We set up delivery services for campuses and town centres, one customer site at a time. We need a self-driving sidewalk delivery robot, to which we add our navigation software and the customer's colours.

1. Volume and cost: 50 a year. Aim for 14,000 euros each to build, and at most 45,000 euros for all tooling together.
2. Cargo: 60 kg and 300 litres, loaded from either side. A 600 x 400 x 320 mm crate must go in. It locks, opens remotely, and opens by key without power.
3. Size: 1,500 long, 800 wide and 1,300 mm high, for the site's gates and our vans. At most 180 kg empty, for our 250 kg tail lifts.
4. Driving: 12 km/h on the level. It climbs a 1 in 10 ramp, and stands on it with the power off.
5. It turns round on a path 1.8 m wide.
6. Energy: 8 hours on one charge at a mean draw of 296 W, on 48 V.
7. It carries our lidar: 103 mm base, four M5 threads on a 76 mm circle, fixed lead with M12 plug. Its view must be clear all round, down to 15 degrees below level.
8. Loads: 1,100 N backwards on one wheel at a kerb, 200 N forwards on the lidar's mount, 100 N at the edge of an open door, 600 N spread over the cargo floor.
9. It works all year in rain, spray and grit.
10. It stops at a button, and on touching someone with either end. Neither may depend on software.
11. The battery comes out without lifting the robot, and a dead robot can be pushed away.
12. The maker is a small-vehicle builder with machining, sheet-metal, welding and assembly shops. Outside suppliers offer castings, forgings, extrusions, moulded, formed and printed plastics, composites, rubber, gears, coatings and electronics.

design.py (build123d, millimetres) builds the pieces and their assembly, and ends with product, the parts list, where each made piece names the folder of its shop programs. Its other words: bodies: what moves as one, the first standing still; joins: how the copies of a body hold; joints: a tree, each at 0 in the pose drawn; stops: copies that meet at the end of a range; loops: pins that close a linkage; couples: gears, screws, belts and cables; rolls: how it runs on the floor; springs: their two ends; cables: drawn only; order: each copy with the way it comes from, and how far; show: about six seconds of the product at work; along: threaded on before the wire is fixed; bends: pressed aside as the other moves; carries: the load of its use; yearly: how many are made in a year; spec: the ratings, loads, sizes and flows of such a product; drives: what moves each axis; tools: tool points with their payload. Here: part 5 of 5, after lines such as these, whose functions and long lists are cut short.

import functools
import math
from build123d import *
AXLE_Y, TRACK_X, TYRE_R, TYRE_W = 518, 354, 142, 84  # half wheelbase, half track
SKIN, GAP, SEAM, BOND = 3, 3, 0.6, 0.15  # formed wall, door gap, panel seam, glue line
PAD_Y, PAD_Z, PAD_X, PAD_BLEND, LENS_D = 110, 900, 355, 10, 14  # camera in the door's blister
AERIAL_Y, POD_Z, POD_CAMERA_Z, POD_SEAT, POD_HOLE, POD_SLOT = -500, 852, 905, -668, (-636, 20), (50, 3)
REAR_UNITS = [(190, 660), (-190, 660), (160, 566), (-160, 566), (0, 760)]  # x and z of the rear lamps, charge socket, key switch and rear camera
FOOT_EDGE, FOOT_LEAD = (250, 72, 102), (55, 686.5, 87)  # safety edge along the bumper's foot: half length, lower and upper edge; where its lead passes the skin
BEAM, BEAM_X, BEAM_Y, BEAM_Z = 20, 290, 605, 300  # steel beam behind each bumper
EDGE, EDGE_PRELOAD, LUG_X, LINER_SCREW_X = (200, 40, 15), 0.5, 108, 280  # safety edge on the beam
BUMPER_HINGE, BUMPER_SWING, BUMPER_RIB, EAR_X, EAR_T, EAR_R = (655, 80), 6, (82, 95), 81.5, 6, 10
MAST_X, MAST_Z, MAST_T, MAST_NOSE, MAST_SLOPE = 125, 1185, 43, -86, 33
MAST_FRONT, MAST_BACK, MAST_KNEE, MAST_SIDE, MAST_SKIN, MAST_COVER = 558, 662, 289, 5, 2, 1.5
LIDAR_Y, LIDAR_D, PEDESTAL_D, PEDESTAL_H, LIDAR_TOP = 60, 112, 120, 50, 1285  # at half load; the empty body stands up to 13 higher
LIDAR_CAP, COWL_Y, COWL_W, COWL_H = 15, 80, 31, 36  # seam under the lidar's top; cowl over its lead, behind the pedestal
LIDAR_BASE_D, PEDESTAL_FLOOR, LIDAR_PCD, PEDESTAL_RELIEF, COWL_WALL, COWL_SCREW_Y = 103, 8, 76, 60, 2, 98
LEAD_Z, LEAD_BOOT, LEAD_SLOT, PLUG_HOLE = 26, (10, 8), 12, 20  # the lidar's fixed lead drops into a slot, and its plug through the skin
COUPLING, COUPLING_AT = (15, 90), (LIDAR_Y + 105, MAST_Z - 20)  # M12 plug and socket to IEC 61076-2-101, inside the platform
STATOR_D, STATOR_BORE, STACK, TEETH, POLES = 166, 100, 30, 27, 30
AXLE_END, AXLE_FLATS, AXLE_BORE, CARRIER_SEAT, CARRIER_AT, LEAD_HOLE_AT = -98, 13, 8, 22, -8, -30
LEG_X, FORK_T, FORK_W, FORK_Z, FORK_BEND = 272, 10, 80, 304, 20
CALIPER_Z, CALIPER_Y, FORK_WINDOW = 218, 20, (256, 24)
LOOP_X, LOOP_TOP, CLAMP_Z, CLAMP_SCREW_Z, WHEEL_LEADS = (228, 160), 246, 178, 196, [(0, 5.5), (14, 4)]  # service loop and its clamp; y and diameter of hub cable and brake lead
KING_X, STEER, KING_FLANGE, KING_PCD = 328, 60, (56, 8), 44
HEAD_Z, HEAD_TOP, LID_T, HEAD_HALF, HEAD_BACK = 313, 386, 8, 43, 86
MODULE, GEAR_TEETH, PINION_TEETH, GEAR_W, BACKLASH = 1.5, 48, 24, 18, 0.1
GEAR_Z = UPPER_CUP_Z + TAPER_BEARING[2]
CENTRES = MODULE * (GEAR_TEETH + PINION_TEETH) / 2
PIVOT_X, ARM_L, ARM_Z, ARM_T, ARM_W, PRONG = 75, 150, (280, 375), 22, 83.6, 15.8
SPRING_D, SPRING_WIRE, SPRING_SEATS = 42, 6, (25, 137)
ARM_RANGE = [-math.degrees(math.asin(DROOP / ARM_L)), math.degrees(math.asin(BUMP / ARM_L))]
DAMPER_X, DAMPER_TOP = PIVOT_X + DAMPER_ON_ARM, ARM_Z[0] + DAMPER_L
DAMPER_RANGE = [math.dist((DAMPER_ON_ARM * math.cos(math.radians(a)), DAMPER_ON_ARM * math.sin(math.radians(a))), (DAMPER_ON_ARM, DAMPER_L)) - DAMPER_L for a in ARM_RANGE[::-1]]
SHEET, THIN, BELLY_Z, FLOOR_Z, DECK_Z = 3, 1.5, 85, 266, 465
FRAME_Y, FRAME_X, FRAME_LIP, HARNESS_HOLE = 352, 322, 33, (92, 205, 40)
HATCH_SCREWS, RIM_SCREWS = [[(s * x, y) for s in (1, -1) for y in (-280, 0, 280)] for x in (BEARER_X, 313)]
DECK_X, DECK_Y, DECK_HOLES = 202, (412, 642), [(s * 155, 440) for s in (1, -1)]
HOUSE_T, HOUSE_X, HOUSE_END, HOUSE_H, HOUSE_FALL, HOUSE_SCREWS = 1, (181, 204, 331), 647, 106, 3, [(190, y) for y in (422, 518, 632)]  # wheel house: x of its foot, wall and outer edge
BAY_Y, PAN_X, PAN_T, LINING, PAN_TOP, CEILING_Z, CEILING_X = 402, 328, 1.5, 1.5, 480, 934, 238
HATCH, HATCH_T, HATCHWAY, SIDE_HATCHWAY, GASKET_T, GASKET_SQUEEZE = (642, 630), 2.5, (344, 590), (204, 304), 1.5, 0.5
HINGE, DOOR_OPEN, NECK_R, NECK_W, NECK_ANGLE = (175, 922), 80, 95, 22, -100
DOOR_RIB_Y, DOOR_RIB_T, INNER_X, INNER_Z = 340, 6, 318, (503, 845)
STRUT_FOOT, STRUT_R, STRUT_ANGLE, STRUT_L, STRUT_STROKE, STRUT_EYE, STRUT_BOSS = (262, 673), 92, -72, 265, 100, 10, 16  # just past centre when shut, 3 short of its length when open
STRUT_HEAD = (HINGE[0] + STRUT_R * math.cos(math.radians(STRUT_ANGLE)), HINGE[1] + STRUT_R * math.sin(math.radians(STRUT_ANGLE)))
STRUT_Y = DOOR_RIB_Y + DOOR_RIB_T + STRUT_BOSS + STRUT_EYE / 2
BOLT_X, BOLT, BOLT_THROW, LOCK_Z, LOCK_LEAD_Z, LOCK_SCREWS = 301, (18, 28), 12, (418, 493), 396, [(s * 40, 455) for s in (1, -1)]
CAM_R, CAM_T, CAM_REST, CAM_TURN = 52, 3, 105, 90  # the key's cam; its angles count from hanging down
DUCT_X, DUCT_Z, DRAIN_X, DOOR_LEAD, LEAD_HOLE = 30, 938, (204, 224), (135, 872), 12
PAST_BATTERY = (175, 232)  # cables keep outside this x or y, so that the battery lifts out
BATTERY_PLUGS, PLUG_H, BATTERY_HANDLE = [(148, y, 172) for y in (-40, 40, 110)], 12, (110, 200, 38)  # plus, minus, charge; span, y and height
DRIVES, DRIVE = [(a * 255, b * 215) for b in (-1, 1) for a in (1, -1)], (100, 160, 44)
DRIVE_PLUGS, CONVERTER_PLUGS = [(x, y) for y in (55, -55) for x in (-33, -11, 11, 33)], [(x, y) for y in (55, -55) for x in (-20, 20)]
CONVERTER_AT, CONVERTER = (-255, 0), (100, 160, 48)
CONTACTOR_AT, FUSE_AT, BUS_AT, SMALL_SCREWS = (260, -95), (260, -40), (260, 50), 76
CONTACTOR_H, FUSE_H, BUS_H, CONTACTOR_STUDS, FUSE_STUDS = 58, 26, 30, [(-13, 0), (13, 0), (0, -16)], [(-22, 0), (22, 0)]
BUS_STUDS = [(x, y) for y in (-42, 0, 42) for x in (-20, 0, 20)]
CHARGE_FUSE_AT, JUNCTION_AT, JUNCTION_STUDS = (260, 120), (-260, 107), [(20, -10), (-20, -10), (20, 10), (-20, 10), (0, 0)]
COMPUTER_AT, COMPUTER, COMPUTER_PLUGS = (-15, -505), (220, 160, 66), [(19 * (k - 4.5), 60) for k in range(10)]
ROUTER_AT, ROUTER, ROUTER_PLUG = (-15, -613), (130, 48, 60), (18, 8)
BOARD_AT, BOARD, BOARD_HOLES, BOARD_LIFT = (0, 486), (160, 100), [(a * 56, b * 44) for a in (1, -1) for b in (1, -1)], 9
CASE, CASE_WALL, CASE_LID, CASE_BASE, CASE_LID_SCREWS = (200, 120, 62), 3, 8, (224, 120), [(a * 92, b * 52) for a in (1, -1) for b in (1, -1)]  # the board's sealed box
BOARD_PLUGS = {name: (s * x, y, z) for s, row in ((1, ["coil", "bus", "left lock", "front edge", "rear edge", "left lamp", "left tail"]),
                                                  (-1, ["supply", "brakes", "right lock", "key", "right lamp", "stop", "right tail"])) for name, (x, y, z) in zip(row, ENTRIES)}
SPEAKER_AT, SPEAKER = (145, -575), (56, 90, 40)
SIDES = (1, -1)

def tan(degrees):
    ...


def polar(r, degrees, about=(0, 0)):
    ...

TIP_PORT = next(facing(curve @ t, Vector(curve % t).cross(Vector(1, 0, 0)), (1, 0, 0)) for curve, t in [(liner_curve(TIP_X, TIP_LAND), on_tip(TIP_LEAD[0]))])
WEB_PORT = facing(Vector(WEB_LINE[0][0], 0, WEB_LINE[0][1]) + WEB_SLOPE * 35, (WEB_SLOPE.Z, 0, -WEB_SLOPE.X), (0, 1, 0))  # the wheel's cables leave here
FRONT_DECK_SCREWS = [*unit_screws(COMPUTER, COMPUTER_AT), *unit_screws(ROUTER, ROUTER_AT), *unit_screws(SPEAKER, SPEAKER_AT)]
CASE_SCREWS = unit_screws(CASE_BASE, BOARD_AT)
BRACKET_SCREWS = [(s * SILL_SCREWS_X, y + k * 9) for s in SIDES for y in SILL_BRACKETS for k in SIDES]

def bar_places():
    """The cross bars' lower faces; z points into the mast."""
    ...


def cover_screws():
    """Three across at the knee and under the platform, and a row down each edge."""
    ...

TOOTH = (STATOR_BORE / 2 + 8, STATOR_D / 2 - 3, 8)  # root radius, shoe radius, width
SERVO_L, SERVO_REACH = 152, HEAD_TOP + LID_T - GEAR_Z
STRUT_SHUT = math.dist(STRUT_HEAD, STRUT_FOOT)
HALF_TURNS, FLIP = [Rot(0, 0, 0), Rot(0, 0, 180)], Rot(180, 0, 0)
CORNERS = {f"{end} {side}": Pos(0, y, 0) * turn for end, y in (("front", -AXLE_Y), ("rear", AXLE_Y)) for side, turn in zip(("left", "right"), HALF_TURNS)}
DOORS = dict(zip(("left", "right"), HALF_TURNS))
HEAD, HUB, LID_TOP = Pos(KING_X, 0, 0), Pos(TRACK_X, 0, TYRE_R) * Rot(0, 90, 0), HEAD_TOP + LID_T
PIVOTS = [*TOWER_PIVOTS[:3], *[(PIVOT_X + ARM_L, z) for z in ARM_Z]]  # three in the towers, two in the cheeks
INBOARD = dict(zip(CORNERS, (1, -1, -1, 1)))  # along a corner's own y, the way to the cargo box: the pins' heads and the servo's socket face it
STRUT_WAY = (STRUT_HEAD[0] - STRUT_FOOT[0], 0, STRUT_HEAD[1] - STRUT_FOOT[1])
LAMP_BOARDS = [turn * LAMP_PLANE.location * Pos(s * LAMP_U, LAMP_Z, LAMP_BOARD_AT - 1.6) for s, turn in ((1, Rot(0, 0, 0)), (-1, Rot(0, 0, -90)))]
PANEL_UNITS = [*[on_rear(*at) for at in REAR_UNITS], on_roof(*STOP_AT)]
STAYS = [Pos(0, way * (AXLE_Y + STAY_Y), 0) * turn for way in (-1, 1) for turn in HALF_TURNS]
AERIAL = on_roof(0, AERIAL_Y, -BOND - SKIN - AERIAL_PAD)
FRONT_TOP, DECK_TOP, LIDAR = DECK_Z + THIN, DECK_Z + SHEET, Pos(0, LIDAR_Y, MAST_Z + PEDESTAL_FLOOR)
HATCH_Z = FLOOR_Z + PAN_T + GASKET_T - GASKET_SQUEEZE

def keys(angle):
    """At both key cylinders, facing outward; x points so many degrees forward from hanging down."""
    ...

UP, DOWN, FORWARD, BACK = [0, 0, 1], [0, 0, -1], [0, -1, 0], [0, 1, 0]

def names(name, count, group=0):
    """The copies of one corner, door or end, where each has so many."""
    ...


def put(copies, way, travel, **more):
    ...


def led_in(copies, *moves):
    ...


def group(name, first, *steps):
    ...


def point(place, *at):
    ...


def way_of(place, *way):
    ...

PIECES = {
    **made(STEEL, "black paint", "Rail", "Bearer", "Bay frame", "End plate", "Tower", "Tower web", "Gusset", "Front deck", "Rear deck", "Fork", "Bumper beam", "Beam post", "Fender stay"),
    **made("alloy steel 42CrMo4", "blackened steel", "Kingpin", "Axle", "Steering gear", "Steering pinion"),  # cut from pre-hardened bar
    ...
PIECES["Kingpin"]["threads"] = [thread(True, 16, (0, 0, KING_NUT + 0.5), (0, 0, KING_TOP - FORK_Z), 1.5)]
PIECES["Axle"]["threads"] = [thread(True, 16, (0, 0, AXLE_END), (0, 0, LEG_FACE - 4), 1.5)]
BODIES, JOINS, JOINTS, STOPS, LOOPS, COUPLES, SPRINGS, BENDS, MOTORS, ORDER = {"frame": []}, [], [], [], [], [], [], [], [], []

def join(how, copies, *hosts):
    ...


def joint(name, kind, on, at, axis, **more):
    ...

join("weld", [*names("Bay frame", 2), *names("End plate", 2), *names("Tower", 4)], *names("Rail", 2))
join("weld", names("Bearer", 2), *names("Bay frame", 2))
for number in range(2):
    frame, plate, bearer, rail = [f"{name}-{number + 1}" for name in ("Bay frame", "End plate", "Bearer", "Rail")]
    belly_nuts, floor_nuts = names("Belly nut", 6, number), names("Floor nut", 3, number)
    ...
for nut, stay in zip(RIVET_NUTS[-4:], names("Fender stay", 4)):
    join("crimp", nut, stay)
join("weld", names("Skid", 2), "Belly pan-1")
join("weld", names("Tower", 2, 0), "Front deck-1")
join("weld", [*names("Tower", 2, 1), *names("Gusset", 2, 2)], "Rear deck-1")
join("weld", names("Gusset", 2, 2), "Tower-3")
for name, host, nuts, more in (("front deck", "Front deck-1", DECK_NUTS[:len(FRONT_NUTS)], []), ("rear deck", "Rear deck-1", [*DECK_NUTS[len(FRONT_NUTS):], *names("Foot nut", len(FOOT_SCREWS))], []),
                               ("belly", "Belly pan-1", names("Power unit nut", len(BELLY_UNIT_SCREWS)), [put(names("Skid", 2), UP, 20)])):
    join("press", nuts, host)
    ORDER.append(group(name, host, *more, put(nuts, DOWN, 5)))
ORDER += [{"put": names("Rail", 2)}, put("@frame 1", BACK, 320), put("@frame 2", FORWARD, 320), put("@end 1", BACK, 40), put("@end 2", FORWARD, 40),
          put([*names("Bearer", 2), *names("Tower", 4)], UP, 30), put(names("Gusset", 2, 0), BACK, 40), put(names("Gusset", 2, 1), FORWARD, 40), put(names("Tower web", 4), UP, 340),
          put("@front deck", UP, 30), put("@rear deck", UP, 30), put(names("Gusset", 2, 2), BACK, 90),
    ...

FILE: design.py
# ---- The four corners: suspension, steering and hub motor
def add_corner(k, corner, place):
    def of(*pieces):
        return [copy for piece in pieces for copy in names(*(piece if isinstance(piece, tuple) else (piece, 1)), k)]

    def one(piece):
        return of(piece)[0]

    out, inward, ahead, astern = [way_of(place, *way) for way in ((1, 0, 0), (-1, 0, 0), (0, 1, 0), (0, -1, 0))]
    arms, bushes, pins, clips, cups, cones = of(("Wishbone", 2)), of(("Arm bush", 8)), of(("Pivot pin", 3), ("Cheek pin", 2)), of(("E-clip", 6)), of(("Bearing cup", 2)), of(("Bearing cone", 2))
    cheeks, cheek_screws, cover_screws_, stator = of(("Cheek", 2)), of(("Cheek screw", 6)), of(("Cover screw", 12)), of("Stator core", "Winding", "Hall board")
    dowels, inboard = of(("Cheek dowel", 4)), way_of(place, 0, INBOARD[corner], 0)
    lower, upper, head, damper, rod, steer, pinion, wheel = [f"{corner} {part}" for part in ("suspension", "upper arm", "head", "damper", "damper rod", "steering", "pinion", "wheel")]
    BODIES.update({
        lower: [arms[0], *bushes[:4], one("Damper pin"), clips[5]], upper: [arms[1], *bushes[4:]], damper: of("Damper", "Coil spring"), rod: of("Damper rod", "Bump rubber"),
        head: [*of("Steering housing", "Steering lid", ("Lid dowel", 2), ("Lid screw", 4), "Kingpin seal", "Encoder", ("Encoder screw", 2), "Steering servo", ("Servo screw", 4)), *cheeks, *cheek_screws, *dowels, *cups, *pins[3:], *clips[3:5]],
        steer: [*of("Kingpin", ("Kingpin key", 2), "Steering gear", "Stop pin", "Kingpin nut", "Magnet holder", "Encoder magnet", "Fork", ("Fork screw", 4), "Brake caliper", ("Caliper screw", 2), "Lead clamp", "Clamp screw",
                    "Axle", "Axle washer", "Axle nut", "Cable seal", "Seal sleeve", "Axle key", "Stator carrier", "Inboard inner ring", "Outboard inner ring"), *stator, *cones],
        pinion: of("Servo shaft", "Steering pinion"),
        wheel: [*of("Rim", "Tyre", "Magnet ring", "Inner cover", "Outer cover", "Inboard outer ring", "Outboard outer ring", "Hub seal", "Brake disc", ("Disc screw", 6), "Hub cap", "Cap ring"), *cover_screws_]})
    # Bushes, shaft seals and dowels are sold oversize but drawn at their nominal size
    for how, copies, host in (("press", bushes[:4], arms[0]), ("press", bushes[4:], arms[1]), ("press", [*cups, *dowels, *of("Kingpin seal", ("Lid dowel", 2))], one("Steering housing")), ("press", cones, one("Kingpin")),
                              ("press", of("Stop pin"), one("Steering gear")), ("glue", of("Steering pinion"), one("Servo shaft")),
                              ("glue", of("Magnet holder"), one("Kingpin")), ("glue", of("Encoder magnet"), one("Magnet holder")),
                              ("press", of("Stator carrier", "Cable seal"), one("Axle")), ("glue", of("Stator core"), one("Stator carrier")), ("glue", of("Magnet ring"), one("Rim")),
                              ("press", of("Tyre"), one("Rim")), ("press", of("Inboard outer ring", "Hub seal"), one("Inner cover")), ("press", of("Outboard outer ring"), one("Outer cover")),
                              ("snap", of("Hub cap"), one("Outer cover")), ("glue", of("Cap ring"), one("Hub cap"))):
        join(how, copies, host)
    pivots = [point(place, x, 0, z) for x, z in PIVOTS]
    eye = point(place, DAMPER_X, 0, ARM_Z[0])
    joint(lower, "hinge", "frame", pivots[0], astern, range=ARM_RANGE)
    joint(upper, "hinge", "frame", pivots[1], astern)
    joint(head, "hinge", lower, pivots[3], astern)
    joint(damper, "hinge", "frame", pivots[2], astern)
    joint(rod, "slide", damper, eye, DOWN, range=DAMPER_RANGE)
    joint(steer, "hinge", head, point(place, KING_X, 0, HEAD_Z), UP, range=[-STEER, STEER])
    joint(pinion, "hinge", head, point(place, KING_X - CENTRES, 0, GEAR_Z), UP)
    joint(wheel, "hinge", steer, point(place, TRACK_X, 0, TYRE_R), [1, 0, 0])
    LOOPS.extend([{"between": [upper, head], "at": pivots[4], "axis": astern}, {"between": [rod, lower], "at": eye, "axis": astern}])
    STOPS.extend({"joint": lower, "at": end, "between": of("Damper", "Damper rod")} for end in ARM_RANGE)
    BENDS.append(of("Bump rubber", "Damper"))
    COUPLES.append({"follows": pinion, "drive": steer, "ratio": -GEAR_TEETH / PINION_TEETH, "between": of("Steering pinion", "Steering gear")})
    SPRINGS.append({"copy": one("Coil spring"), "from": [rod, point(place, DAMPER_X, 0, ARM_Z[0] + SPRING_SEATS[0])], "to": [damper, point(place, DAMPER_X, 0, ARM_Z[0] + SPRING_SEATS[1])]})
    MOTORS.extend([{"joint": steer, "by": of("Steering servo", "Servo shaft"), "rated": 21, "peak": 55, "speed": 90, "brake": True},
                   {"joint": wheel, "by": of("Stator core", "Magnet ring"), "rated": 14, "peak": 32, "speed": 1680, "brake": True}])
    ORDER.extend([
        group(f"{corner} outer cover", one("Outer cover"), put(of("Outboard inner ring", "Outboard outer ring"), inward, 15)),
        group(f"{corner} rotor", one("Rim"), put(one("Tyre"), out, 80), put(f"@{corner} outer cover", out, 20), put(cover_screws_[:6], out, 16)),  # the tyre is 2% smaller until it is on the rim
        group(f"{corner} inner cover", one("Inner cover"), put(one("Hub seal"), inward, 12), put(of("Inboard inner ring", "Inboard outer ring"), out, 18)),
        group(f"{corner} cap", one("Hub cap"), put(one("Cap ring"), out, 8)),
        # The magnet ring is bonded into the rim first, and the rotor is let down over the stator in a jig
        group(f"{corner} hub", one("Axle"), put(one("Axle key"), ahead, 10), put(one("Stator carrier"), out, 50), put([*stator, one("Magnet ring")], inward, 125),
              put(f"@{corner} rotor", out, 90), put(f"@{corner} inner cover", inward, 75), put(cover_screws_[6:], inward, 16), put(one("Seal sleeve"), inward, 60),
              put(one("Brake disc"), inward, 50), put(of(("Disc screw", 6)), inward, 14), put(f"@{corner} cap", out, 20)),
        group(f"{corner} gear", one("Steering gear"), put(one("Stop pin"), UP, 18)),
        group(f"{corner} servo", of("Steering servo", "Servo shaft"), put(one("Steering pinion"), DOWN, 22)),
        # The cones are pressed on by their inner rings, with the kingpin's flange on the anvil; a split shim on that flange pushes the seal home, and the nut sets the preload
        group(f"{corner} kingpin", one("Kingpin"), put(one("Kingpin seal"), UP, 75), put(cones[0], UP, 66)),
        group(f"{corner} leg", one("Steering housing"), put(cups[0], DOWN, 26), put(cups[1], UP, 48), put(f"@{corner} kingpin", DOWN, 75), put(cones[1], UP, 48),
              *[led_in([key_], way_of(place, 6 * s, 0, 0), (0, 0, 32)) for key_, s in zip(of(("Kingpin key", 2)), SIDES)], put(f"@{corner} gear", UP, 34), put(one("Kingpin nut"), UP, 14), put(of("Magnet holder", ("Lid dowel", 2)), UP, 12), put(one("Encoder magnet"), UP, 6),
              put(one("Steering lid"), UP, 12), put([f"@{corner} servo"], UP, 42), put(one("Encoder"), UP, 12), put(of(("Lid screw", 4), ("Servo screw", 4), ("Encoder screw", 2)), UP, 20),
              put(dowels[:2], ahead, 12), put(dowels[2:], astern, 12), put(cheeks[0], ahead, 10), put(cheeks[1], astern, 10), put(cheek_screws[:3], ahead, 24), put(cheek_screws[3:], astern, 24),
              put(one("Fork"), DOWN, 12), put(of(("Fork screw", 4)), DOWN, 20), put(f"@{corner} hub", out, 130), put(one("Axle washer"), inward, 20), put(one("Axle nut"), inward, 16), put(one("Cable seal"), inward, 14),
              led_in(of("Brake caliper"), (0, 0, 26), way_of(place, 0, 170, 0)), put(one("Lead clamp"), inward, 10), put(of(("Caliper screw", 2), "Clamp screw"), inward, 24)),
        *[group(f"{corner} arm {n + 1}", arm, put(bushes[4 * n:4 * n + 2], ahead, 12), put(bushes[4 * n + 2:4 * n + 4], astern, 12)) for n, arm in enumerate(arms)],
        group(f"{corner} corner", f"@{corner} leg", *[put(f"@{corner} arm {n + 1}", inward, 40) for n in range(2)], put(of("Damper", "Damper rod", "Bump rubber", "Coil spring"), UP, 125),
              put([*pins[3:], one("Damper pin")], inboard, 112), put(clips[3:], UP, 15)),
        put(f"@{corner} corner", out, 160), led_in(pins[:3], way_of(place, 0, 108 * INBOARD[corner], 0), way_of(place, 400, 0, 0)), put(clips[:3], UP, 15)])


for number, item in enumerate(CORNERS.items()):
    add_corner(number, *item)

# ---- Decks, cargo box and waist
join("weld", ["Cargo pan-1", "Ceiling-1"], *names("Bulkhead", 2))
REAR_ONES, FRONT_ONES = (1, 4), (2, 3)  # of a piece that stands at both ends of both doorways


def at_end(numbers, *pieces):
    return [f"{piece}-{number}" for piece in pieces for number in numbers]


STUDS = ("Hinge boss", "Door stop", "Foot boss")
for name, numbers in (("Bulkhead-1", REAR_ONES), ("Bulkhead-2", FRONT_ONES)):
    join("weld", [*at_end(numbers, "Hinge plate", "Haunch", "Jamb", *STUDS), *names("Sill", 2), *names("Header", 2)], name)
for number in range(4):
    join("weld", at_end([number + 1], *STUDS), f"Hinge plate-{number + 1}")
    join("weld", f"Haunch-{number + 1}", f"Sill-{number // 2 + 1}", f"Jamb-{number + 1}")
    join("weld", f"Jamb-{number + 1}", f"Header-{number // 2 + 1}")
    join("press", f"Hinge bush-{number + 1}", f"Hinge boss-{number + 1}")
join("press", [*names("Pan nut", 4), *names("Rim nut", len(RIM_SCREWS))], "Cargo pan-1")
join("weld", names("Sill", 2), "Cargo pan-1")
join("weld", [*names("Header", 2), *names("Gutter wall", 2)], "Ceiling-1")
FRONT_BLOCKS, REAR_BLOCKS = [names("Wall block", 8, end) for end in range(2)]
FRONT_SCREWS, REAR_SCREWS = [names("Block screw", 8, end) for end in range(2)]
BELT_STRIPS, EAVE_STRIPS = [[f"{end} {seam} strip-1" for end in ("Front", "Rear")] for seam in ("belt", "eave")]
join("glue", [*FRONT_BLOCKS[:2], *REAR_BLOCKS[:2], *BELT_STRIPS], "Waist-1")
join("glue", [*FRONT_BLOCKS[2:6], "Left lamp-1", "Right lamp-1"], "Front panel-1")
join("glue", REAR_BLOCKS[2:6], "Rear panel-1")
join("glue", [*FRONT_BLOCKS[6:], *REAR_BLOCKS[6:], *EAVE_STRIPS, "Spine-1", "Pod-1"], "Roof-1")
join("glue", "Front camera-1", "Pod-1")
join("glue", "Aerial-1", "Spine-1")  # bedded in sealant, like the other fittings in roof and panels, and the mast in its opening
ORDER += [put(["Computer-1", "Router-1", "Speaker-1", "Board box-1"], UP, 30), put("Control board-1", UP, 60), put([*names("Deck screw", len(FRONT_DECK_SCREWS) + len(CASE_SCREWS)), *names("Board screw", 4)], UP, 12),
          put("Box lid-1", UP, 20), put(names("Box screw", 4), UP, 18),
          group("waist", "Waist-1", put([*FRONT_BLOCKS[:2], *REAR_BLOCKS[:2]], UP, 70), put(BELT_STRIPS, UP, 20)),
          group("cargo box", "Cargo pan-1", *[put(names("Pan nut", 2, k), way_of(turn, 1, 0, 0), 5) for k, turn in enumerate(HALF_TURNS)], put(names("Rim nut", len(RIM_SCREWS)), DOWN, 5),
                put("Bulkhead-1", BACK, 20), put("Bulkhead-2", FORWARD, 20), put(["Ceiling-1", *names("Sill", 2)], UP, 20), put([*names("Header", 2), *names("Gutter wall", 2)], UP, 20),
                *[put(names(piece, 2, k), way_of(turn, 1, 0, 0), 20) for piece in ("Haunch", "Jamb") for k, turn in enumerate(HALF_TURNS)],
                *[step for numbers, way in ((REAR_ONES, BACK), (FRONT_ONES, FORWARD))
                  for step in (put(at_end(numbers, "Hinge plate"), way, 10), put(at_end(numbers, *STUDS), way, 80), led_in(at_end(numbers, "Hinge bush"), (0, -14 * way[1], 0), (0, 0, -150), (600, 0, 0)))],
                put(names("Lead grommet", 2), BACK, 8), put(names("Blind grommet", 2), FORWARD, 8), put(names("Blanking plug", 6, 0), FORWARD, 8), put(names("Blanking plug", 6, 1), BACK, 8),
                *[put(f"Lead grommet-{k + 3}", way_of(turn, 1, 0, 0), 8) for k, turn in enumerate(HALF_TURNS)],
                put("@waist", DOWN, 280), *[led_in(screws[:2], (0, way * 200, 0), (0, 0, 200), (700, 0, 0)) for screws, way in ((FRONT_SCREWS, 1), (REAR_SCREWS, -1))]),
          put("@cargo box", UP, 420), *[led_in(names("Floor screw", 3, end), (0, 0, 300), (0, -200 * way, 0), (700, 0, 0)) for end, way in enumerate(SIDES)],
          *[led_in(copies, (0, 0, 320), (700, 0, 0)) for copies in (["Hatch gasket-1"], ["Battery hatch-1"], [*names("Hatch screw", len(HATCH_SCREWS)), *names("Rim screw", len(RIM_SCREWS))])],
          *[led_in(houses, (0, 0, 85), (0, 300 * way, 0)) for houses, way in ((["Wheel house A-1", "Wheel house B-2"], 1), (["Wheel house A-2", "Wheel house B-1"], -1))],
          put(names("House screw", 4 * len(HOUSE_SCREWS)), UP, 12)]


# ---- The two doors; their skins are bedded on the beads last, with the gaps shimmed
SKINS = []


def add_door(k, side, place):
    door, bolt, skin = f"{side} door", f"{side} bolt", f"{side.capitalize()} door-1"
    out, inward, ends = way_of(place, 1, 0, 0), way_of(place, -1, 0, 0), [way_of(place, 0, s, 0) for s in SIDES]
    ribs, bosses, screws, hinges = names("Door rib", 2, k), names("Strut boss", 2, k), names("Strut screw", 4, k), names("Hinge screw", 2, k)
    panel, camera, lock, tongue, seal, strike, *rails = [f"{name}-{k + 1}" for name in ("Door panel", "Side camera", "Door lock", "Lock bolt", "Door seal", "Strike plate", "Lower door rail", "Upper door rail")]
    barrel, barrel_nut, handle_screw, plug_, cam, cam_nut, *beads = [f"{name}-{k + 1}" for name in ("Key cylinder", "Cylinder nut", "Handle screw", "Key plug", "Key cam", "Cam nut", "Lower bead", "Upper bead")]
    handle, key, (flanges, shims, strike_nuts, strike_screws) = ("Left handle-1", "Handle-1")[k], f"{side} key", [names(piece, 2, k) for piece in ("Rib flange", "Hinge shim", "Strike nut", "Strike screw")]
    tubes, rods, nuts, plugs = names("Gas strut", 2, k), names("Strut rod", 2, k), names("Hinge nut", 2, k), names("Blind grommet", 2, k + 1)
    BODIES.update({door: [skin, panel, handle, camera, *ribs, *rails, *bosses, *screws[2:], *hinges, *nuts, *shims, *flanges, *beads, strike, *strike_nuts, *strike_screws, barrel, barrel_nut, handle_screw],
                   bolt: [tongue], key: [plug_, cam, cam_nut]})
    join("glue", [*beads, handle, camera], skin)
    join("glue", rails[0], beads[0])
    join("glue", [rails[1], *flanges], beads[1])
    join("press", strike_nuts, panel)
    join("weld", [*ribs, *rails], panel)
    join("weld", ribs, rails[1])
    join("glue", seal, f"Sill-{k + 1}", f"Header-{k + 1}", *names("Haunch", 2, k), *names("Jamb", 2, k))
    joint(bolt, "slide", "frame", point(place, BOLT_X, 0, LOCK_Z[1]), DOWN, range=[0, BOLT_THROW])
    joint(door, "hinge", "frame", point(place, HINGE[0], 0, HINGE[1]), ends[1], range=[0, DOOR_OPEN], after={bolt: BOLT_THROW}, holds_by=[tubes[0], rods[0]])  # by the push of the gas, not by friction
    joint(key, "hinge", door, point(keys(0)[k], 0, 0, 0), [1, 0, 0], range=[0, CAM_TURN], after={bolt: BOLT_THROW}, holds_by=[barrel, plug_])  # by its tumblers
    STOPS.extend({"joint": key, "at": end, "between": [plug_, barrel]} for end in (0, CAM_TURN))
    STOPS.extend({"joint": door, "at": DOOR_OPEN, "between": list(pair)} for pair in zip(ribs, names("Door stop", 2, k)))
    MOTORS.append({"joint": bolt, "by": [lock, tongue], "rated": 30, "peak": 60, "speed": 40})
    for n, s in enumerate(SIDES):
        rod, tube, foot = f"{side} strut rod {n + 1}", f"{side} strut {n + 1}", point(place, STRUT_FOOT[0], s * STRUT_Y, STRUT_FOOT[1])
        BODIES.update({rod: [rods[n]], tube: [tubes[n]]})
        join("weld", [bosses[n], flanges[n]], ribs[n])
        joint(rod, "hinge", "frame", foot, ends[1])
        joint(tube, "slide", rod, foot, way_of(place, *Vector(STRUT_WAY).normalized()), range=[STRUT_L - STRUT_STROKE - STRUT_SHUT, STRUT_L - STRUT_SHUT])
        LOOPS.append({"between": [tube, door], "at": point(place, STRUT_HEAD[0], s * STRUT_Y, STRUT_HEAD[1]), "axis": ends[1]})
        ORDER.extend([put([tubes[n], rods[n]], ends[1 - n], 30), put(screws[n], ends[1 - n], 24)])
    ORDER.extend([put(seal, way_of(place, 1, 0, 1), 60),
                  group(f"{door} frame", panel, *[step for n in range(2) for step in (put(ribs[n], out, 20), put(bosses[n], ends[n], 20))], put(rails, out, 30), put(flanges, way_of(place, 1, 0, 1), 30),
                        put(strike_nuts, UP, 5), put(strike, DOWN, 10), put(strike_screws, DOWN, 12),
                        put(handle, out, 35), put([barrel, plug_], out, 65), put([barrel_nut, handle_screw], inward, 30), put(cam, inward, 12), put(cam_nut, inward, 10)),
                  {**led_in([f"@{door} frame"], way_of(place, 50, 0, -30), way_of(place, 200, 0, 0)),  # hooked over the stops, then swung down
                   "turn": {"at": point(place, HINGE[0], 0, HINGE[1]), "axis": ends[1], "angle": 30}},
                  led_in([lock, tongue], (0, 0, -BOLT_THROW), way_of(place, -50, 0, 0), (0, 0, 200), way_of(place, 8, 0, 0), (0, 0, 380)), led_in(names("Lock screw", 2, k), way_of(place, -55, 0, 0), (0, 0, 540)),
                  *[step for n, s in enumerate(SIDES) for step in (
                      led_in([shims[n]], way_of(place, -30, 0, 0), way_of(place, 0, -60 * s, 0), (0, 0, -35), way_of(place, 330, 0, 0)), put([hinges[n], screws[n + 2]], ends[n], 80),
                      led_in([nuts[n]], way_of(place, 0, -60 * s, 0), (0, 0, -35), way_of(place, 300, 0, 0)),
                      led_in([plugs[n]], way_of(place, 0, -8 * s, 0), way_of(place, -90, 0, 0), way_of(place, 0, -100 * s, 0), (0, 0, 50), way_of(place, 330, 0, 0)))]])
    SKINS.extend([group(f"{door} skin", skin, put(camera, inward, 12)), put(beads, out, 20), put(f"@{door} skin", out, 130)])


for number, item in enumerate(DOORS.items()):
    add_door(number, *item)

# ---- Roof, mast, panels, bumpers and fairings
join("weld", ["Mast skin-1", "Mast foot-1", "Mast web-1", *names("Mast bar", len(bar_places()))], *names("Mast side", 2))
join("weld", "Mast web-1", "Mast foot-1")
join("glue", "Lidar coupling-1", "Mast skin-1")
UNITS = [*names("Rear lamp", 2), "Charge socket-1", "Key switch-1", "Rear camera-1", "Stop button-1"]
ORDER += [group("pod", "Pod-1", put("Front camera-1", BACK, 14)),
          group("roof", "Roof-1", put([*FRONT_BLOCKS[6:], *REAR_BLOCKS[6:], *EAVE_STRIPS], DOWN, 40), put("Spine-1", UP, 20), put("@pod", [0, -1, 1], 40),
                put("Aerial-1", way_of(AERIAL, 0, 0, 1), 25), put("Aerial nut-1", way_of(AERIAL, 0, 0, -1), 18),
                put(UNITS[5], way_of(PANEL_UNITS[5], 0, 0, 1), 52), put("Panel nut-6", way_of(PANEL_UNITS[5], 0, 0, -1), 50)),
          put("@roof", UP, 140), *[led_in(screws[6:], (0, way * 40, 0), (0, 0, -300), (500, 0, 0)) for screws, way in ((FRONT_SCREWS, 1), (REAR_SCREWS, -1))],
          group("mast", "Mast skin-1", put("Mast side-1", [1, 0, 0], 20), put(names("Mast bar", len(bar_places())), DOWN, 20), put("Mast side-2", [-1, 0, 0], 20), put("Mast foot-1", DOWN, 20), put("Mast web-1", FORWARD, 20),
                put("Pedestal-1", UP, 20), put(["Lidar-1", "Lidar cover-1", "Lidar head-1"], UP, 50), put("Mast grommet-1", UP, 10), put("Cable cowl-1", BACK, 50),
                put([*names("Lidar screw", 4), "Cowl screw-1"], DOWN, 24), led_in(["Lidar coupling-1"], (0, 0, -4), (0, -60, 0), (0, 0, -50)), put("Mast cover-1", DOWN, 60),
                *[put(name, way_of(screw, 0, 0, 1), 12) for name, screw in zip(names("Mast screw", len(cover_screws())), cover_screws())]),
          put("@mast", UP, 500), led_in(names("Foot screw", 4), (0, 0, 90), (0, 150, 0)),
          *[group(f"{side} lamp", f"{side.capitalize()} lamp-1", put(f"Lamp board-{k + 1}", way_of(board, 0, 0, -1), 12), put(names("Lamp screw", 2, k), way_of(board, 0, 0, -1), 12))
            for k, (side, board) in enumerate(zip(DOORS, LAMP_BOARDS))],
          group("front panel", "Front panel-1", put(FRONT_BLOCKS[2:6], BACK, 40), *[put(f"@{side} lamp", way_of(board, 0, 0, -1), 30) for side, board in zip(DOORS, LAMP_BOARDS)]),
          put("@front panel", FORWARD, 350), put(FRONT_SCREWS[2:6], BACK, 40),
          group("rear panel", "Rear panel-1", put(REAR_BLOCKS[2:6], FORWARD, 40),
                *[step for k in range(len(REAR_UNITS)) for step in (put(UNITS[k], way_of(PANEL_UNITS[k], 0, 0, 1), 36), put(f"Panel nut-{k + 1}", way_of(PANEL_UNITS[k], 0, 0, -1), 34))]),
          put("@rear panel", BACK, 300), put(REAR_SCREWS[2:6], FORWARD, 40), *SKINS]
for number, turn in enumerate(HALF_TURNS):
    bumper, beam, fairing, liner_a, liner_b, *brackets = [f"{name}-{number + 1}" for name in ("Bumper", "Bumper beam", "Fairing", "Liner A", "Liner B", "Bumper bracket", "Bumper bracket B")]
    swing, edge, lugs, out = ("rear bumper", "front bumper")[number], f"Safety edge-{number + 1}", names("Lug screw", 2, number), way_of(turn, 0, 1, 0)
    bonded, tips = [liner_a, liner_b, *names("Sill bracket", 3, number), *at_end((number + 1, number + 3), "Fender bracket")], at_end(((1, 4), (3, 2))[number], "Tip edge")
    foot_edge = f"Foot edge-{number + 1}"
    BODIES[swing] = [bumper, *brackets, foot_edge]
    join("glue", [*brackets, foot_edge], bumper)
    join("glue", bonded, fairing)
    for tip, liner in zip(tips, (liner_a, liner_b)):
        join("glue", tip, liner)
    joint(swing, "hinge", "frame", point(turn, 0, *BUMPER_HINGE), way_of(turn, 1, 0, 0), range=[0, BUMPER_SWING])
    STOPS.extend({"joint": swing, "at": end, "between": [bracket, stop]} for bracket, lug in zip(brackets, lugs) for end, stop in ((0, lug), (BUMPER_SWING, beam)))
    BENDS.extend([edge, copy] for copy in (bumper, *brackets))
    ORDER += [put(edge, out, 20), led_in(lugs, (0, 0, -40), way_of(turn, 0, 120, 0)), group(f"bumper {number + 1}", bumper, put(brackets, way_of(turn, 0, -1, 0), 90), put(foot_edge, out, 30)),
              led_in([f"@bumper {number + 1}"], (0, 0, -6), way_of(turn, 0, 120, 0)),  # its lugs are hooked over the screw heads
              *[led_in([pivot], way_of(turn, 40 * s, 0, 0), (0, 0, -60)) for pivot, s in zip(names("Bumper pivot", 2, number), SIDES)],
              group(f"fairing {number + 1}", fairing, put(bonded, way_of(turn, -1, 0, 0), 40), put(tips[0], out, 30), put(tips[1], way_of(turn, 0, -1, 0), 30))]
ORDER += [*[put(f"@fairing {number + 1}", way_of(turn, 1, 0, 0), 130) for number, turn in enumerate(HALF_TURNS)],
          put(names("Bracket screw", len(BRACKET_SCREWS)), DOWN, 20), put(names("Liner screw", 4), DOWN, 240),
          *[led_in([screw], (0, 0, -30), (0, math.copysign(10, stay.position.Y), 0), way_of(stay, -100, 0, 0), (0, 0, -340)) for screw, stay in zip(names("Fender screw", 4), STAYS)]]
joint("lidar", "hinge", "frame", point(LIDAR, 0, 0, 0), UP)
BODIES["lidar"] = ["Lidar head-1"]
MOTORS.append({"joint": "lidar", "by": ["Lidar-1", "Lidar head-1"], "rated": 0.02, "peak": 0.05, "speed": 3600})

# ---- Electrics.
# 48 V, 100 A: battery > main fuse > contactor > distribution box > four two-axis drives, 25 A peak an axis.
#   Each drive works one corner: hub motor and Hall sensors (hub cable), steering servo and its brake (servo cable), kingpin encoder (encoder lead).
# 48 V, 8 A: main fuse > distribution box > converter, which the key switch enables at run and at push.
# 54.6 V, 17 A: charge socket > blocking diode and 25 A fuse > battery; the socket's pins are dead without a charger.
# 12 V, 10 A: converter > computer, which feeds the lidar, the router, four cameras, the aerial and the speaker over their own cables.
# 12 V, 7 A: converter > control board, whose switches work the contactor's coil, the brakes, both locks, the front lamps and the rear lamps; 3.3 V for its logic,
#   which reads each lock's door sensor. Wheel brakes, 2.7 A: brake junction > four brake leads, each with two more cores for its caliper's lever switch.
#   Steering brakes, 1.3 A: bus cable > servo cables; no drive switches a brake. Bus cable: control board > the four drives, with CAN (on to the computer), safe torque off and both enables.
# The stop has two channels, and either stops the robot without software. Each contact of the button drops its own relay with guided contacts; the two in series feed all eight brakes,
#   and on through the four lever switches and the key's run contact, the drives' safe torque off line and the contactor's coil. So a latched lever keeps the drives dead.
#   The board reads each relay's break contact, the line after relays, levers and key, the brakes' switch and the contactor's mirror contact, and does not arm again after a mismatch.
# The bumper's two edges and both tip edges of one end form a chain. An open chain drops both relays, and takes that direction's enable from the drives.
#   The board may then bridge that chain, for 2 s at a time, to back away; it cannot bridge the button or give the enable back.
#   The edges' 7 mm of overtravel stop the laden robot from 0.15 m/s on the level and 0.14 down the ramp; lidar and cameras slow it to that within 0.3 m of anything.
# The key springs back from push. While it is held there the drives are dead, and it stands in for the brakes' switch only, so button and edges still apply them.
#   With no power at all, each caliper's lever frees its wheel.
CABLES = []


def cable(d, *runs, finish="black rubber"):
    """A run is a body and the corners of the way on it, rounded to 3.3 d; between two runs the cable hangs free."""
    through = []
    for body, *corners_ in runs:
        points = [Vector(*at) for at in corners_]
        ways = [(b - a).normalized() for a, b in zip(points, points[1:])]
        backs = [0, *[3.3 * d * tan(u.get_angle(v) / 2) for u, v in zip(ways, ways[1:])], 0]
        for a, b, way, lead, tail in zip(points, points[1:], ways, backs, backs[1:]):
            through += [[body, [round(v, 2) for v in at], [round(v, 3) for v in way]] for at in (a + way * lead, b - way * tail)]
    CABLES.append({"d": d, "finish": finish, "through": through})


def plug(at, offset, top):
    return at[0] + offset[0], at[1] + offset[1], top + PLUG_H


def over(at, z):
    return at[0], at[1], z


def bridge(d, a, b, z, **more):
    cable(d, ("frame", a, over(a, z), over(b, z), b), **more)


def round_battery(d, a, b, y, z, **more):
    """Across the bay, past one end of the battery."""
    cable(d, ("frame", a, over(a, z), (a[0], y, z), (b[0], y, z), over(b, z), b), **more)


def drive_plug(k, outer, n):
    """Four sockets face the axle, and four the middle."""
    x, y = DRIVES[k]
    return plug((x, y), (DRIVE_PLUGS[n][0] * math.copysign(1, x), DRIVE_PLUGS[0][1] * math.copysign(1, y) * (1 if outer else -1)), BELLY_Z + DRIVE[2])


def lane(n):
    return polar(10.5, 45 * n) if n < 8 else (0, 0)


def through_frame(k, n, start):
    """From a socket in the battery bay, past the battery's end and out through the grommet of corner k, in lane n."""
    s, e = [math.copysign(1, v) for v in DRIVES[k]]
    x, z = s * (HARNESS_HOLE[0] + lane(n)[0]), HARNESS_HOLE[1] + lane(n)[1]
    side, end = math.copysign(PAST_BATTERY[0], start[0]), e * PAST_BATTERY[1]
    beside = [(side, start[1], z), (side, end, z)] if s * side < 0 else [(side, end, z)] if e * start[1] < 100 else []
    return [start, over(start, z), *beside, (x, e * max(abs(start[1]), 270), z), (x, e * (DECK_HOLES[0][1] + lane(n)[1]), z)]


def up_to_deck(k, n, start, z):
    return climb(through_frame(k, n, start), n, z)


def climb(way, n, z):
    hole = (math.copysign(DECK_HOLES[0][0] + lane(n)[0], way[-1][0]), way[-1][1])
    return [*way, over(way[-1], 300), over(hole, 410), over(hole, z)]


def entry(name, out):
    """A point so far outside the board box's entry for this socket."""
    x, y, z = BOARD_PLUGS[name]
    return math.copysign(CASE[0] / 2 + out, x), BOARD_AT[1] + y, DECK_TOP + z


def into_box(name, out=24):
    x, y, _ = BOARD_PLUGS[name]
    return down_to([entry(name, out)], (x, BOARD_AT[1] + y, DECK_TOP + BOARD_LIFT + 1.6))


def from_below_deck(way, n, name):
    return [*climb(way, n, entry(name, 0)[2]), *into_box(name)]


def from_overhead(name):
    return [over(entry(name, 38), 590), *into_box(name, 38)]


def down_to(way, end):
    return [*way, over(end, way[-1][2]), end]


def add_corner_cables(k, corner, place):
    """Between the fork's clamp and the web's grommet, hub cable and brake lead stand in a free service loop, 200 long and drawn straight ahead;
    clamp and grommet are 87 apart as drawn, and 166 at full lock and bump. Servo cable and encoder lead hang in a free bend under the wheel house."""
    fork, head, inboard, servo_z = f"{corner} steering", f"{corner} head", INBOARD[corner], LID_TOP + SERVO_L - 11
    (near, far), aside = LOOP_X, WHEEL_LEADS[1][0]
    in_hub = [*[point(place * HUB, 0, y, z) for y, z in ((TOOTH[0] - 2, -STACK / 2 - 2), (40, -12), (18, -12), (0, LEAD_HOLE_AT))], point(place, near, 0, TYRE_R)]
    on_fork = [point(place, *at) for at in ((LEG_X + 24, 0, CALIPER_Z + 18), (LEG_X + 24, 0, FORK_WINDOW[0]), (LEG_X - 16, 0, FORK_WINDOW[0]), (LEG_X - 16, aside, CALIPER_Z + 7), (LEG_X - 16, aside, TYRE_R), (near, aside, TYRE_R))]
    for (y, d), n, port_y, way, start in zip(WHEEL_LEADS, (5, 3), (-4, 4), (in_hub, on_fork), (drive_plug(k, True, 1), BRAKE_PLUGS[k])):
        loop = [point(place, x, y, z) for x, z in ((near, LOOP_TOP - 30), (near, LOOP_TOP), (far, LOOP_TOP), (far, LOOP_TOP - 55))]
        port = [point(place * WEB_PORT, port_y, 0, along) for along in (8, -45)]
        cable(d, (fork, *way, point(place, near, y, CLAMP_Z + 7)), (head, *loop), ("frame", *port, *through_frame(k, n, start)[::-1]))
    x, y = KING_X - CENTRES, 80
    from_servo = [(x, 40, servo_z), (x, y, servo_z), (x, y, servo_z - 30)]
    from_encoder = [(KING_X, 0, LID_TOP + 10), (KING_X, 0, LID_TOP + 28), (KING_X - 14, 40, LID_TOP + 28), (KING_X - 28, y + 8, LID_TOP + 28), (KING_X - 50, y + 8, LID_TOP + 20)]
    for d, n, plug_, way in ((6, 0, 2, from_servo), (4, 7, 3, from_encoder)):
        rise = through_frame(k, n, drive_plug(k, True, plug_))
        cable(d, (head, *[point(place, x, inboard * y, z) for x, y, z in way]), ("frame", (1.5 * rise[-1][0], rise[-1][1], 330), over(rise[-1], 330), *rise[::-1]))
    feed = BUS[(5, 3, 8, 6)[k]], drive_plug(k, False, 3)
    if DRIVES[k][0] > 0:
        bridge(8, *feed, (222, 175)[k // 2], finish="orange rubber")
    else:
        round_battery(8, *feed, math.copysign(PAST_BATTERY[1] + 8, DRIVES[k][1]), 234, finish="orange rubber")

def add_door_cables(s, side, socket):
    """The camera's lead follows the front gooseneck and twists on the hinge's axis."""
    y = -DOOR_RIB_Y + 2.5
    neck = [polar(NECK_R, angle, HINGE) for angle in (-8, -38, -68, NECK_ANGLE)]
    on_door = [(PAD_X - SKIN - 12, PAD_Y, PAD_Z), (295, PAD_Y, PAD_Z), (295, y, neck[0][1]), *[(x, y, z) for x, z in neck], (HINGE[0], y + 20, HINGE[1]), (HINGE[0], y + 45, HINGE[1])]
    on_frame = [(HINGE[0], -240, HINGE[1]), (HINGE[0], -210, HINGE[1]), (DOOR_LEAD[0], -210, DOOR_LEAD[1]), (DOOR_LEAD[0], socket[1], DOOR_LEAD[1])]
    cable(3, (f"{side} door", *[(s * x, y, z) for x, y, z in on_door]), ("frame", *[(s * x, y, z) for x, y, z in on_frame], over(socket, 700), socket))
    way = from_below_deck(through_frame(2 + (s < 0), 2, (s * (PAN_X + 5), 0, 250)), 2, f"{side} lock")
    cable(3, ("frame", *[(s * x, 0, z) for x, z in ((PAN_X - 16, LOCK_Z[0]), (PAN_X - 16, LOCK_LEAD_Z), (PAN_X + 10, LOCK_LEAD_Z))], *way[1:]))


def through_duct(x):
    return [(x, way * (BAY_Y + 36), DUCT_Z + 3.2) for way in SIDES]


SOCKETS = [plug(COMPUTER_AT, at, FRONT_TOP + COMPUTER[2]) for at in COMPUTER_PLUGS]
BUS, SWITCH, FUSE, OUTLETS, CHARGE, BRAKE_PLUGS = [[plug(at, stud, BELLY_Z + high) for stud in studs] for at, studs, high in (
    (BUS_AT, BUS_STUDS, BUS_H), (CONTACTOR_AT, CONTACTOR_STUDS, CONTACTOR_H), (FUSE_AT, FUSE_STUDS, FUSE_H), (CONVERTER_AT, CONVERTER_PLUGS, CONVERTER[2]),
    (CHARGE_FUSE_AT, FUSE_STUDS, FUSE_H), (JUNCTION_AT, JUNCTION_STUDS, BUS_H))]
for number, item in enumerate(CORNERS.items()):
    add_corner_cables(number, *item)
cable(9, ("frame", *down_to([BATTERY_PLUGS[0]], FUSE[0])), finish="red rubber")
cable(9, ("frame", *down_to([BATTERY_PLUGS[1], (190, *BATTERY_PLUGS[1][1:])], BUS[0])))
bridge(9, FUSE[1], SWITCH[0], 190, finish="red rubber")
bridge(9, SWITCH[1], BUS[2], 200, finish="red rubber")
bridge(5, FUSE[1], BUS[1], 150, finish="red rubber")
round_battery(6, BUS[4], OUTLETS[3], -PAST_BATTERY[1] - 18, 224, finish="orange rubber")
cable(8, ("frame", *down_to([BATTERY_PLUGS[2]], CHARGE[0])))
for a, b, end in ((2, 3, 1), (1, 0, -1)):
    round_battery(6, drive_plug(a, False, 0), drive_plug(b, False, 1), end * PAST_BATTERY[1], 224)
bridge(6, drive_plug(3, False, 0), drive_plug(1, False, 1), 234)
for d, k, n, start, name in ((6, 3, 1, OUTLETS[0], "supply"), (5, 3, 6, BRAKE_PLUGS[4], "brakes"), (6, 2, 1, drive_plug(2, False, 1), "bus"), (4, 2, 4, SWITCH[2], "coil")):
    cable(d, ("frame", *from_below_deck(through_frame(k, n, start), n, name)))
for d, k, start, end in ((6, 1, OUTLETS[2], SOCKETS[0]), (4, 0, drive_plug(0, False, 0), SOCKETS[9])):
    cable(d, ("frame", *down_to(up_to_deck(k, 1, start, 575), end)))
for d, k, n, start, place in ((4, 3, 4, OUTLETS[1], PANEL_UNITS[3]), (8, 2, 8, CHARGE[1], PANEL_UNITS[2])):
    cable(d, ("frame", *up_to_deck(k, n, start, place.position.Z), point(place, 0, 0, -75), point(place, 0, 0, -32)))
cable(4, ("frame", point(PANEL_UNITS[3], -5, 0, -32), point(PANEL_UNITS[3], -5, 0, -75), over(entry("key", 38), 561), *into_box("key", 38)))
FRONT_EDGE, REAR_EDGE = [[(40, way * y, z) for y, z in ((BEAM_Y + 14, BEAM_Z - EDGE[2] / 2), (BEAM_Y + 14, 225), (DECK_Y[0] + 50, 225))] for way in (-1, 1)]
FRONT_LANE, REAR_LANE = [through_frame(k, 6, (PAST_BATTERY[0], way * PAST_BATTERY[1], 0)) for k, way in ((0, -1), (2, 1))]
cable(3, ("frame", *FRONT_EDGE, *FRONT_LANE[:0:-1], *from_below_deck(REAR_LANE[1:], 6, "front edge")))
cable(3, ("frame", *from_below_deck([*REAR_EDGE[:2], (70, DECK_Y[0] + 30, 225)], 0, "rear edge")))
for end in SIDES:
    for s in SIDES:
        x, y, z = TIP_PORT.position
        way = [(75, BEAM_Y + 14, BEAM_Z + EDGE[2] / 2), (75, BEAM_Y + 14, z), (75, BEAM_Y - 12, z), (x, BEAM_Y - 12, z), (x, y - 35, z), point(TIP_PORT, 0, 0, -12), (x, y, z)]
        cable(3, ("frame", *[(s * x, end * y, z) for x, y, z in way]))
for turn, swing in zip(HALF_TURNS, ("rear bumper", "front bumper")):
    x, y, z = FOOT_LEAD
    in_bumper, on_beam = [FOOT_LEAD, (x, y - 20, z), (x, y - 20, 150)], [(x, BEAM_Y + 14, 235), (x, BEAM_Y + 14, BEAM_Z - EDGE[2] / 2)]
    cable(3, (swing, *[point(turn, *at) for at in in_bumper]), ("frame", *[point(turn, *at) for at in on_beam]))
for s, side, lamp, board, socket in zip(SIDES, DOORS, PANEL_UNITS, LAMP_BOARDS, (SOCKETS[8], SOCKETS[1])):
    add_door_cables(s, side, socket)
    cable(4, ("frame", point(lamp, 0, 0, -30), point(lamp, 0, 0, -125), *from_overhead(f"{side} tail")))
    duct = through_duct(s * 18)
    cable(4, ("frame", *from_overhead(f"{side} lamp")[::-1], over(duct[0], 700), *duct, over(duct[1], 800), point(board, 0, 0, -70), point(board, 0, 0, 0)))
cable(4, ("frame", point(PANEL_UNITS[5], 0, 0, -48), point(PANEL_UNITS[5], 0, 0, -90), *from_overhead("stop")))
IN_COWL = [(0, LIDAR_Y + y, MAST_Z + LEAD_Z) for y in (LIDAR_BASE_D / 2 + LEAD_BOOT[1], COWL_Y)]
cable(6, ("frame", *IN_COWL, over(IN_COWL[1], COUPLING_AT[1]), (0, *COUPLING_AT)), finish="blue rubber")
cable(6, ("frame", (0, COUPLING_AT[0] + COUPLING[1], COUPLING_AT[1]), (0, MAST_KNEE - 4, COUPLING_AT[1]), (0, 610, 955), (0, 610, 900), (0, 490, 900), *through_duct(0), over(SOCKETS[5], 700), SOCKETS[5]), finish="blue rubber")
cable(3, ("frame", point(PANEL_UNITS[4], 0, 0, -24), point(PANEL_UNITS[4], 0, 0, -60), (9, 620, 900), (9, 490, 900), *through_duct(9), over(SOCKETS[6], 700), SOCKETS[6]))
cable(3, ("frame", point(AERIAL, 0, 0, -20), point(AERIAL, 0, 0, -60), over(SOCKETS[4], 700), SOCKETS[4]))
cable(3, ("frame", (0, POD_SEAT + 12, POD_CAMERA_Z), (0, -600, POD_CAMERA_Z), over(SOCKETS[3], 700), SOCKETS[3]))
bridge(6, SOCKETS[2], plug(ROUTER_AT, ROUTER_PLUG, FRONT_TOP + ROUTER[2]), 580, finish="blue rubber")
cable(3, ("frame", *down_to([(SPEAKER_AT[0] - SPEAKER[0] / 2, SPEAKER_AT[1], 490), (104, SPEAKER_AT[1], 490), (104, SPEAKER_AT[1], 565)], SOCKETS[7])))

SPOT_TURN = math.degrees(math.atan2(AXLE_Y, KING_X))  # all four axles point at the middle


def steering(*angles):
    return {f"{corner} steering": angle for corner, angle in zip(CORNERS, angles)}


product = {
    "name": "Sidewalk delivery robot", "yearly": 50,
    "pieces": PIECES, "bodies": BODIES, "joins": JOINS, "joints": JOINTS, "stops": STOPS, "loops": LOOPS, "couples": COUPLES, "springs": SPRINGS, "bends": BENDS, "drives": MOTORS,
    "rolls": {"along": FORWARD, "wheels": [[f"{corner} wheel", f"Tyre-{k + 1}"] for k, corner in enumerate(CORNERS)]},
    "tools": [{"on": "Battery hatch-1", "at": [0, 0, HATCH_Z + HATCH_T], "payload_kg": 60}],
    "carries": [{"on": ["Battery hatch-1"], "newtons": 600}],
    "cables": CABLES, "order": ORDER,
    "show": [{"move": {"roll": 600, "lidar": 720}, "seconds": 1.4},
             {"move": {**steering(-SPOT_TURN, SPOT_TURN, SPOT_TURN, -SPOT_TURN), "lidar": 1080}, "seconds": 0.9},
             {"move": {**steering(0, 0, 0, 0), "lidar": 1440}, "seconds": 0.8},
             {"move": {"left bolt": BOLT_THROW, "right bolt": BOLT_THROW, "lidar": 1620}, "seconds": 0.3},
             {"move": {"left door": DOOR_OPEN, "right door": DOOR_OPEN, "lidar": 2340}, "seconds": 1.4},
             {"move": {"left door": 0, "right door": 0, "lidar": 2880}, "seconds": 1.1},
             {"move": {"left bolt": 0, "right bolt": 0, "lidar": 3060}, "seconds": 0.3}],
    "spec": {"size": [1500, 800, 1300], "volts": 48, "watts": 296, "run_hours": 8,
             "loads": [{"on": "Tyre-1", "newtons": 1100, "way": BACK, "at": [TRACK_X, -AXLE_Y - TYRE_R, TYRE_R]}, {"on": "Pedestal-1", "newtons": 200, "way": FORWARD}, {"joint": "left door", "newtons": 100}],
             "grams": 148000},
}
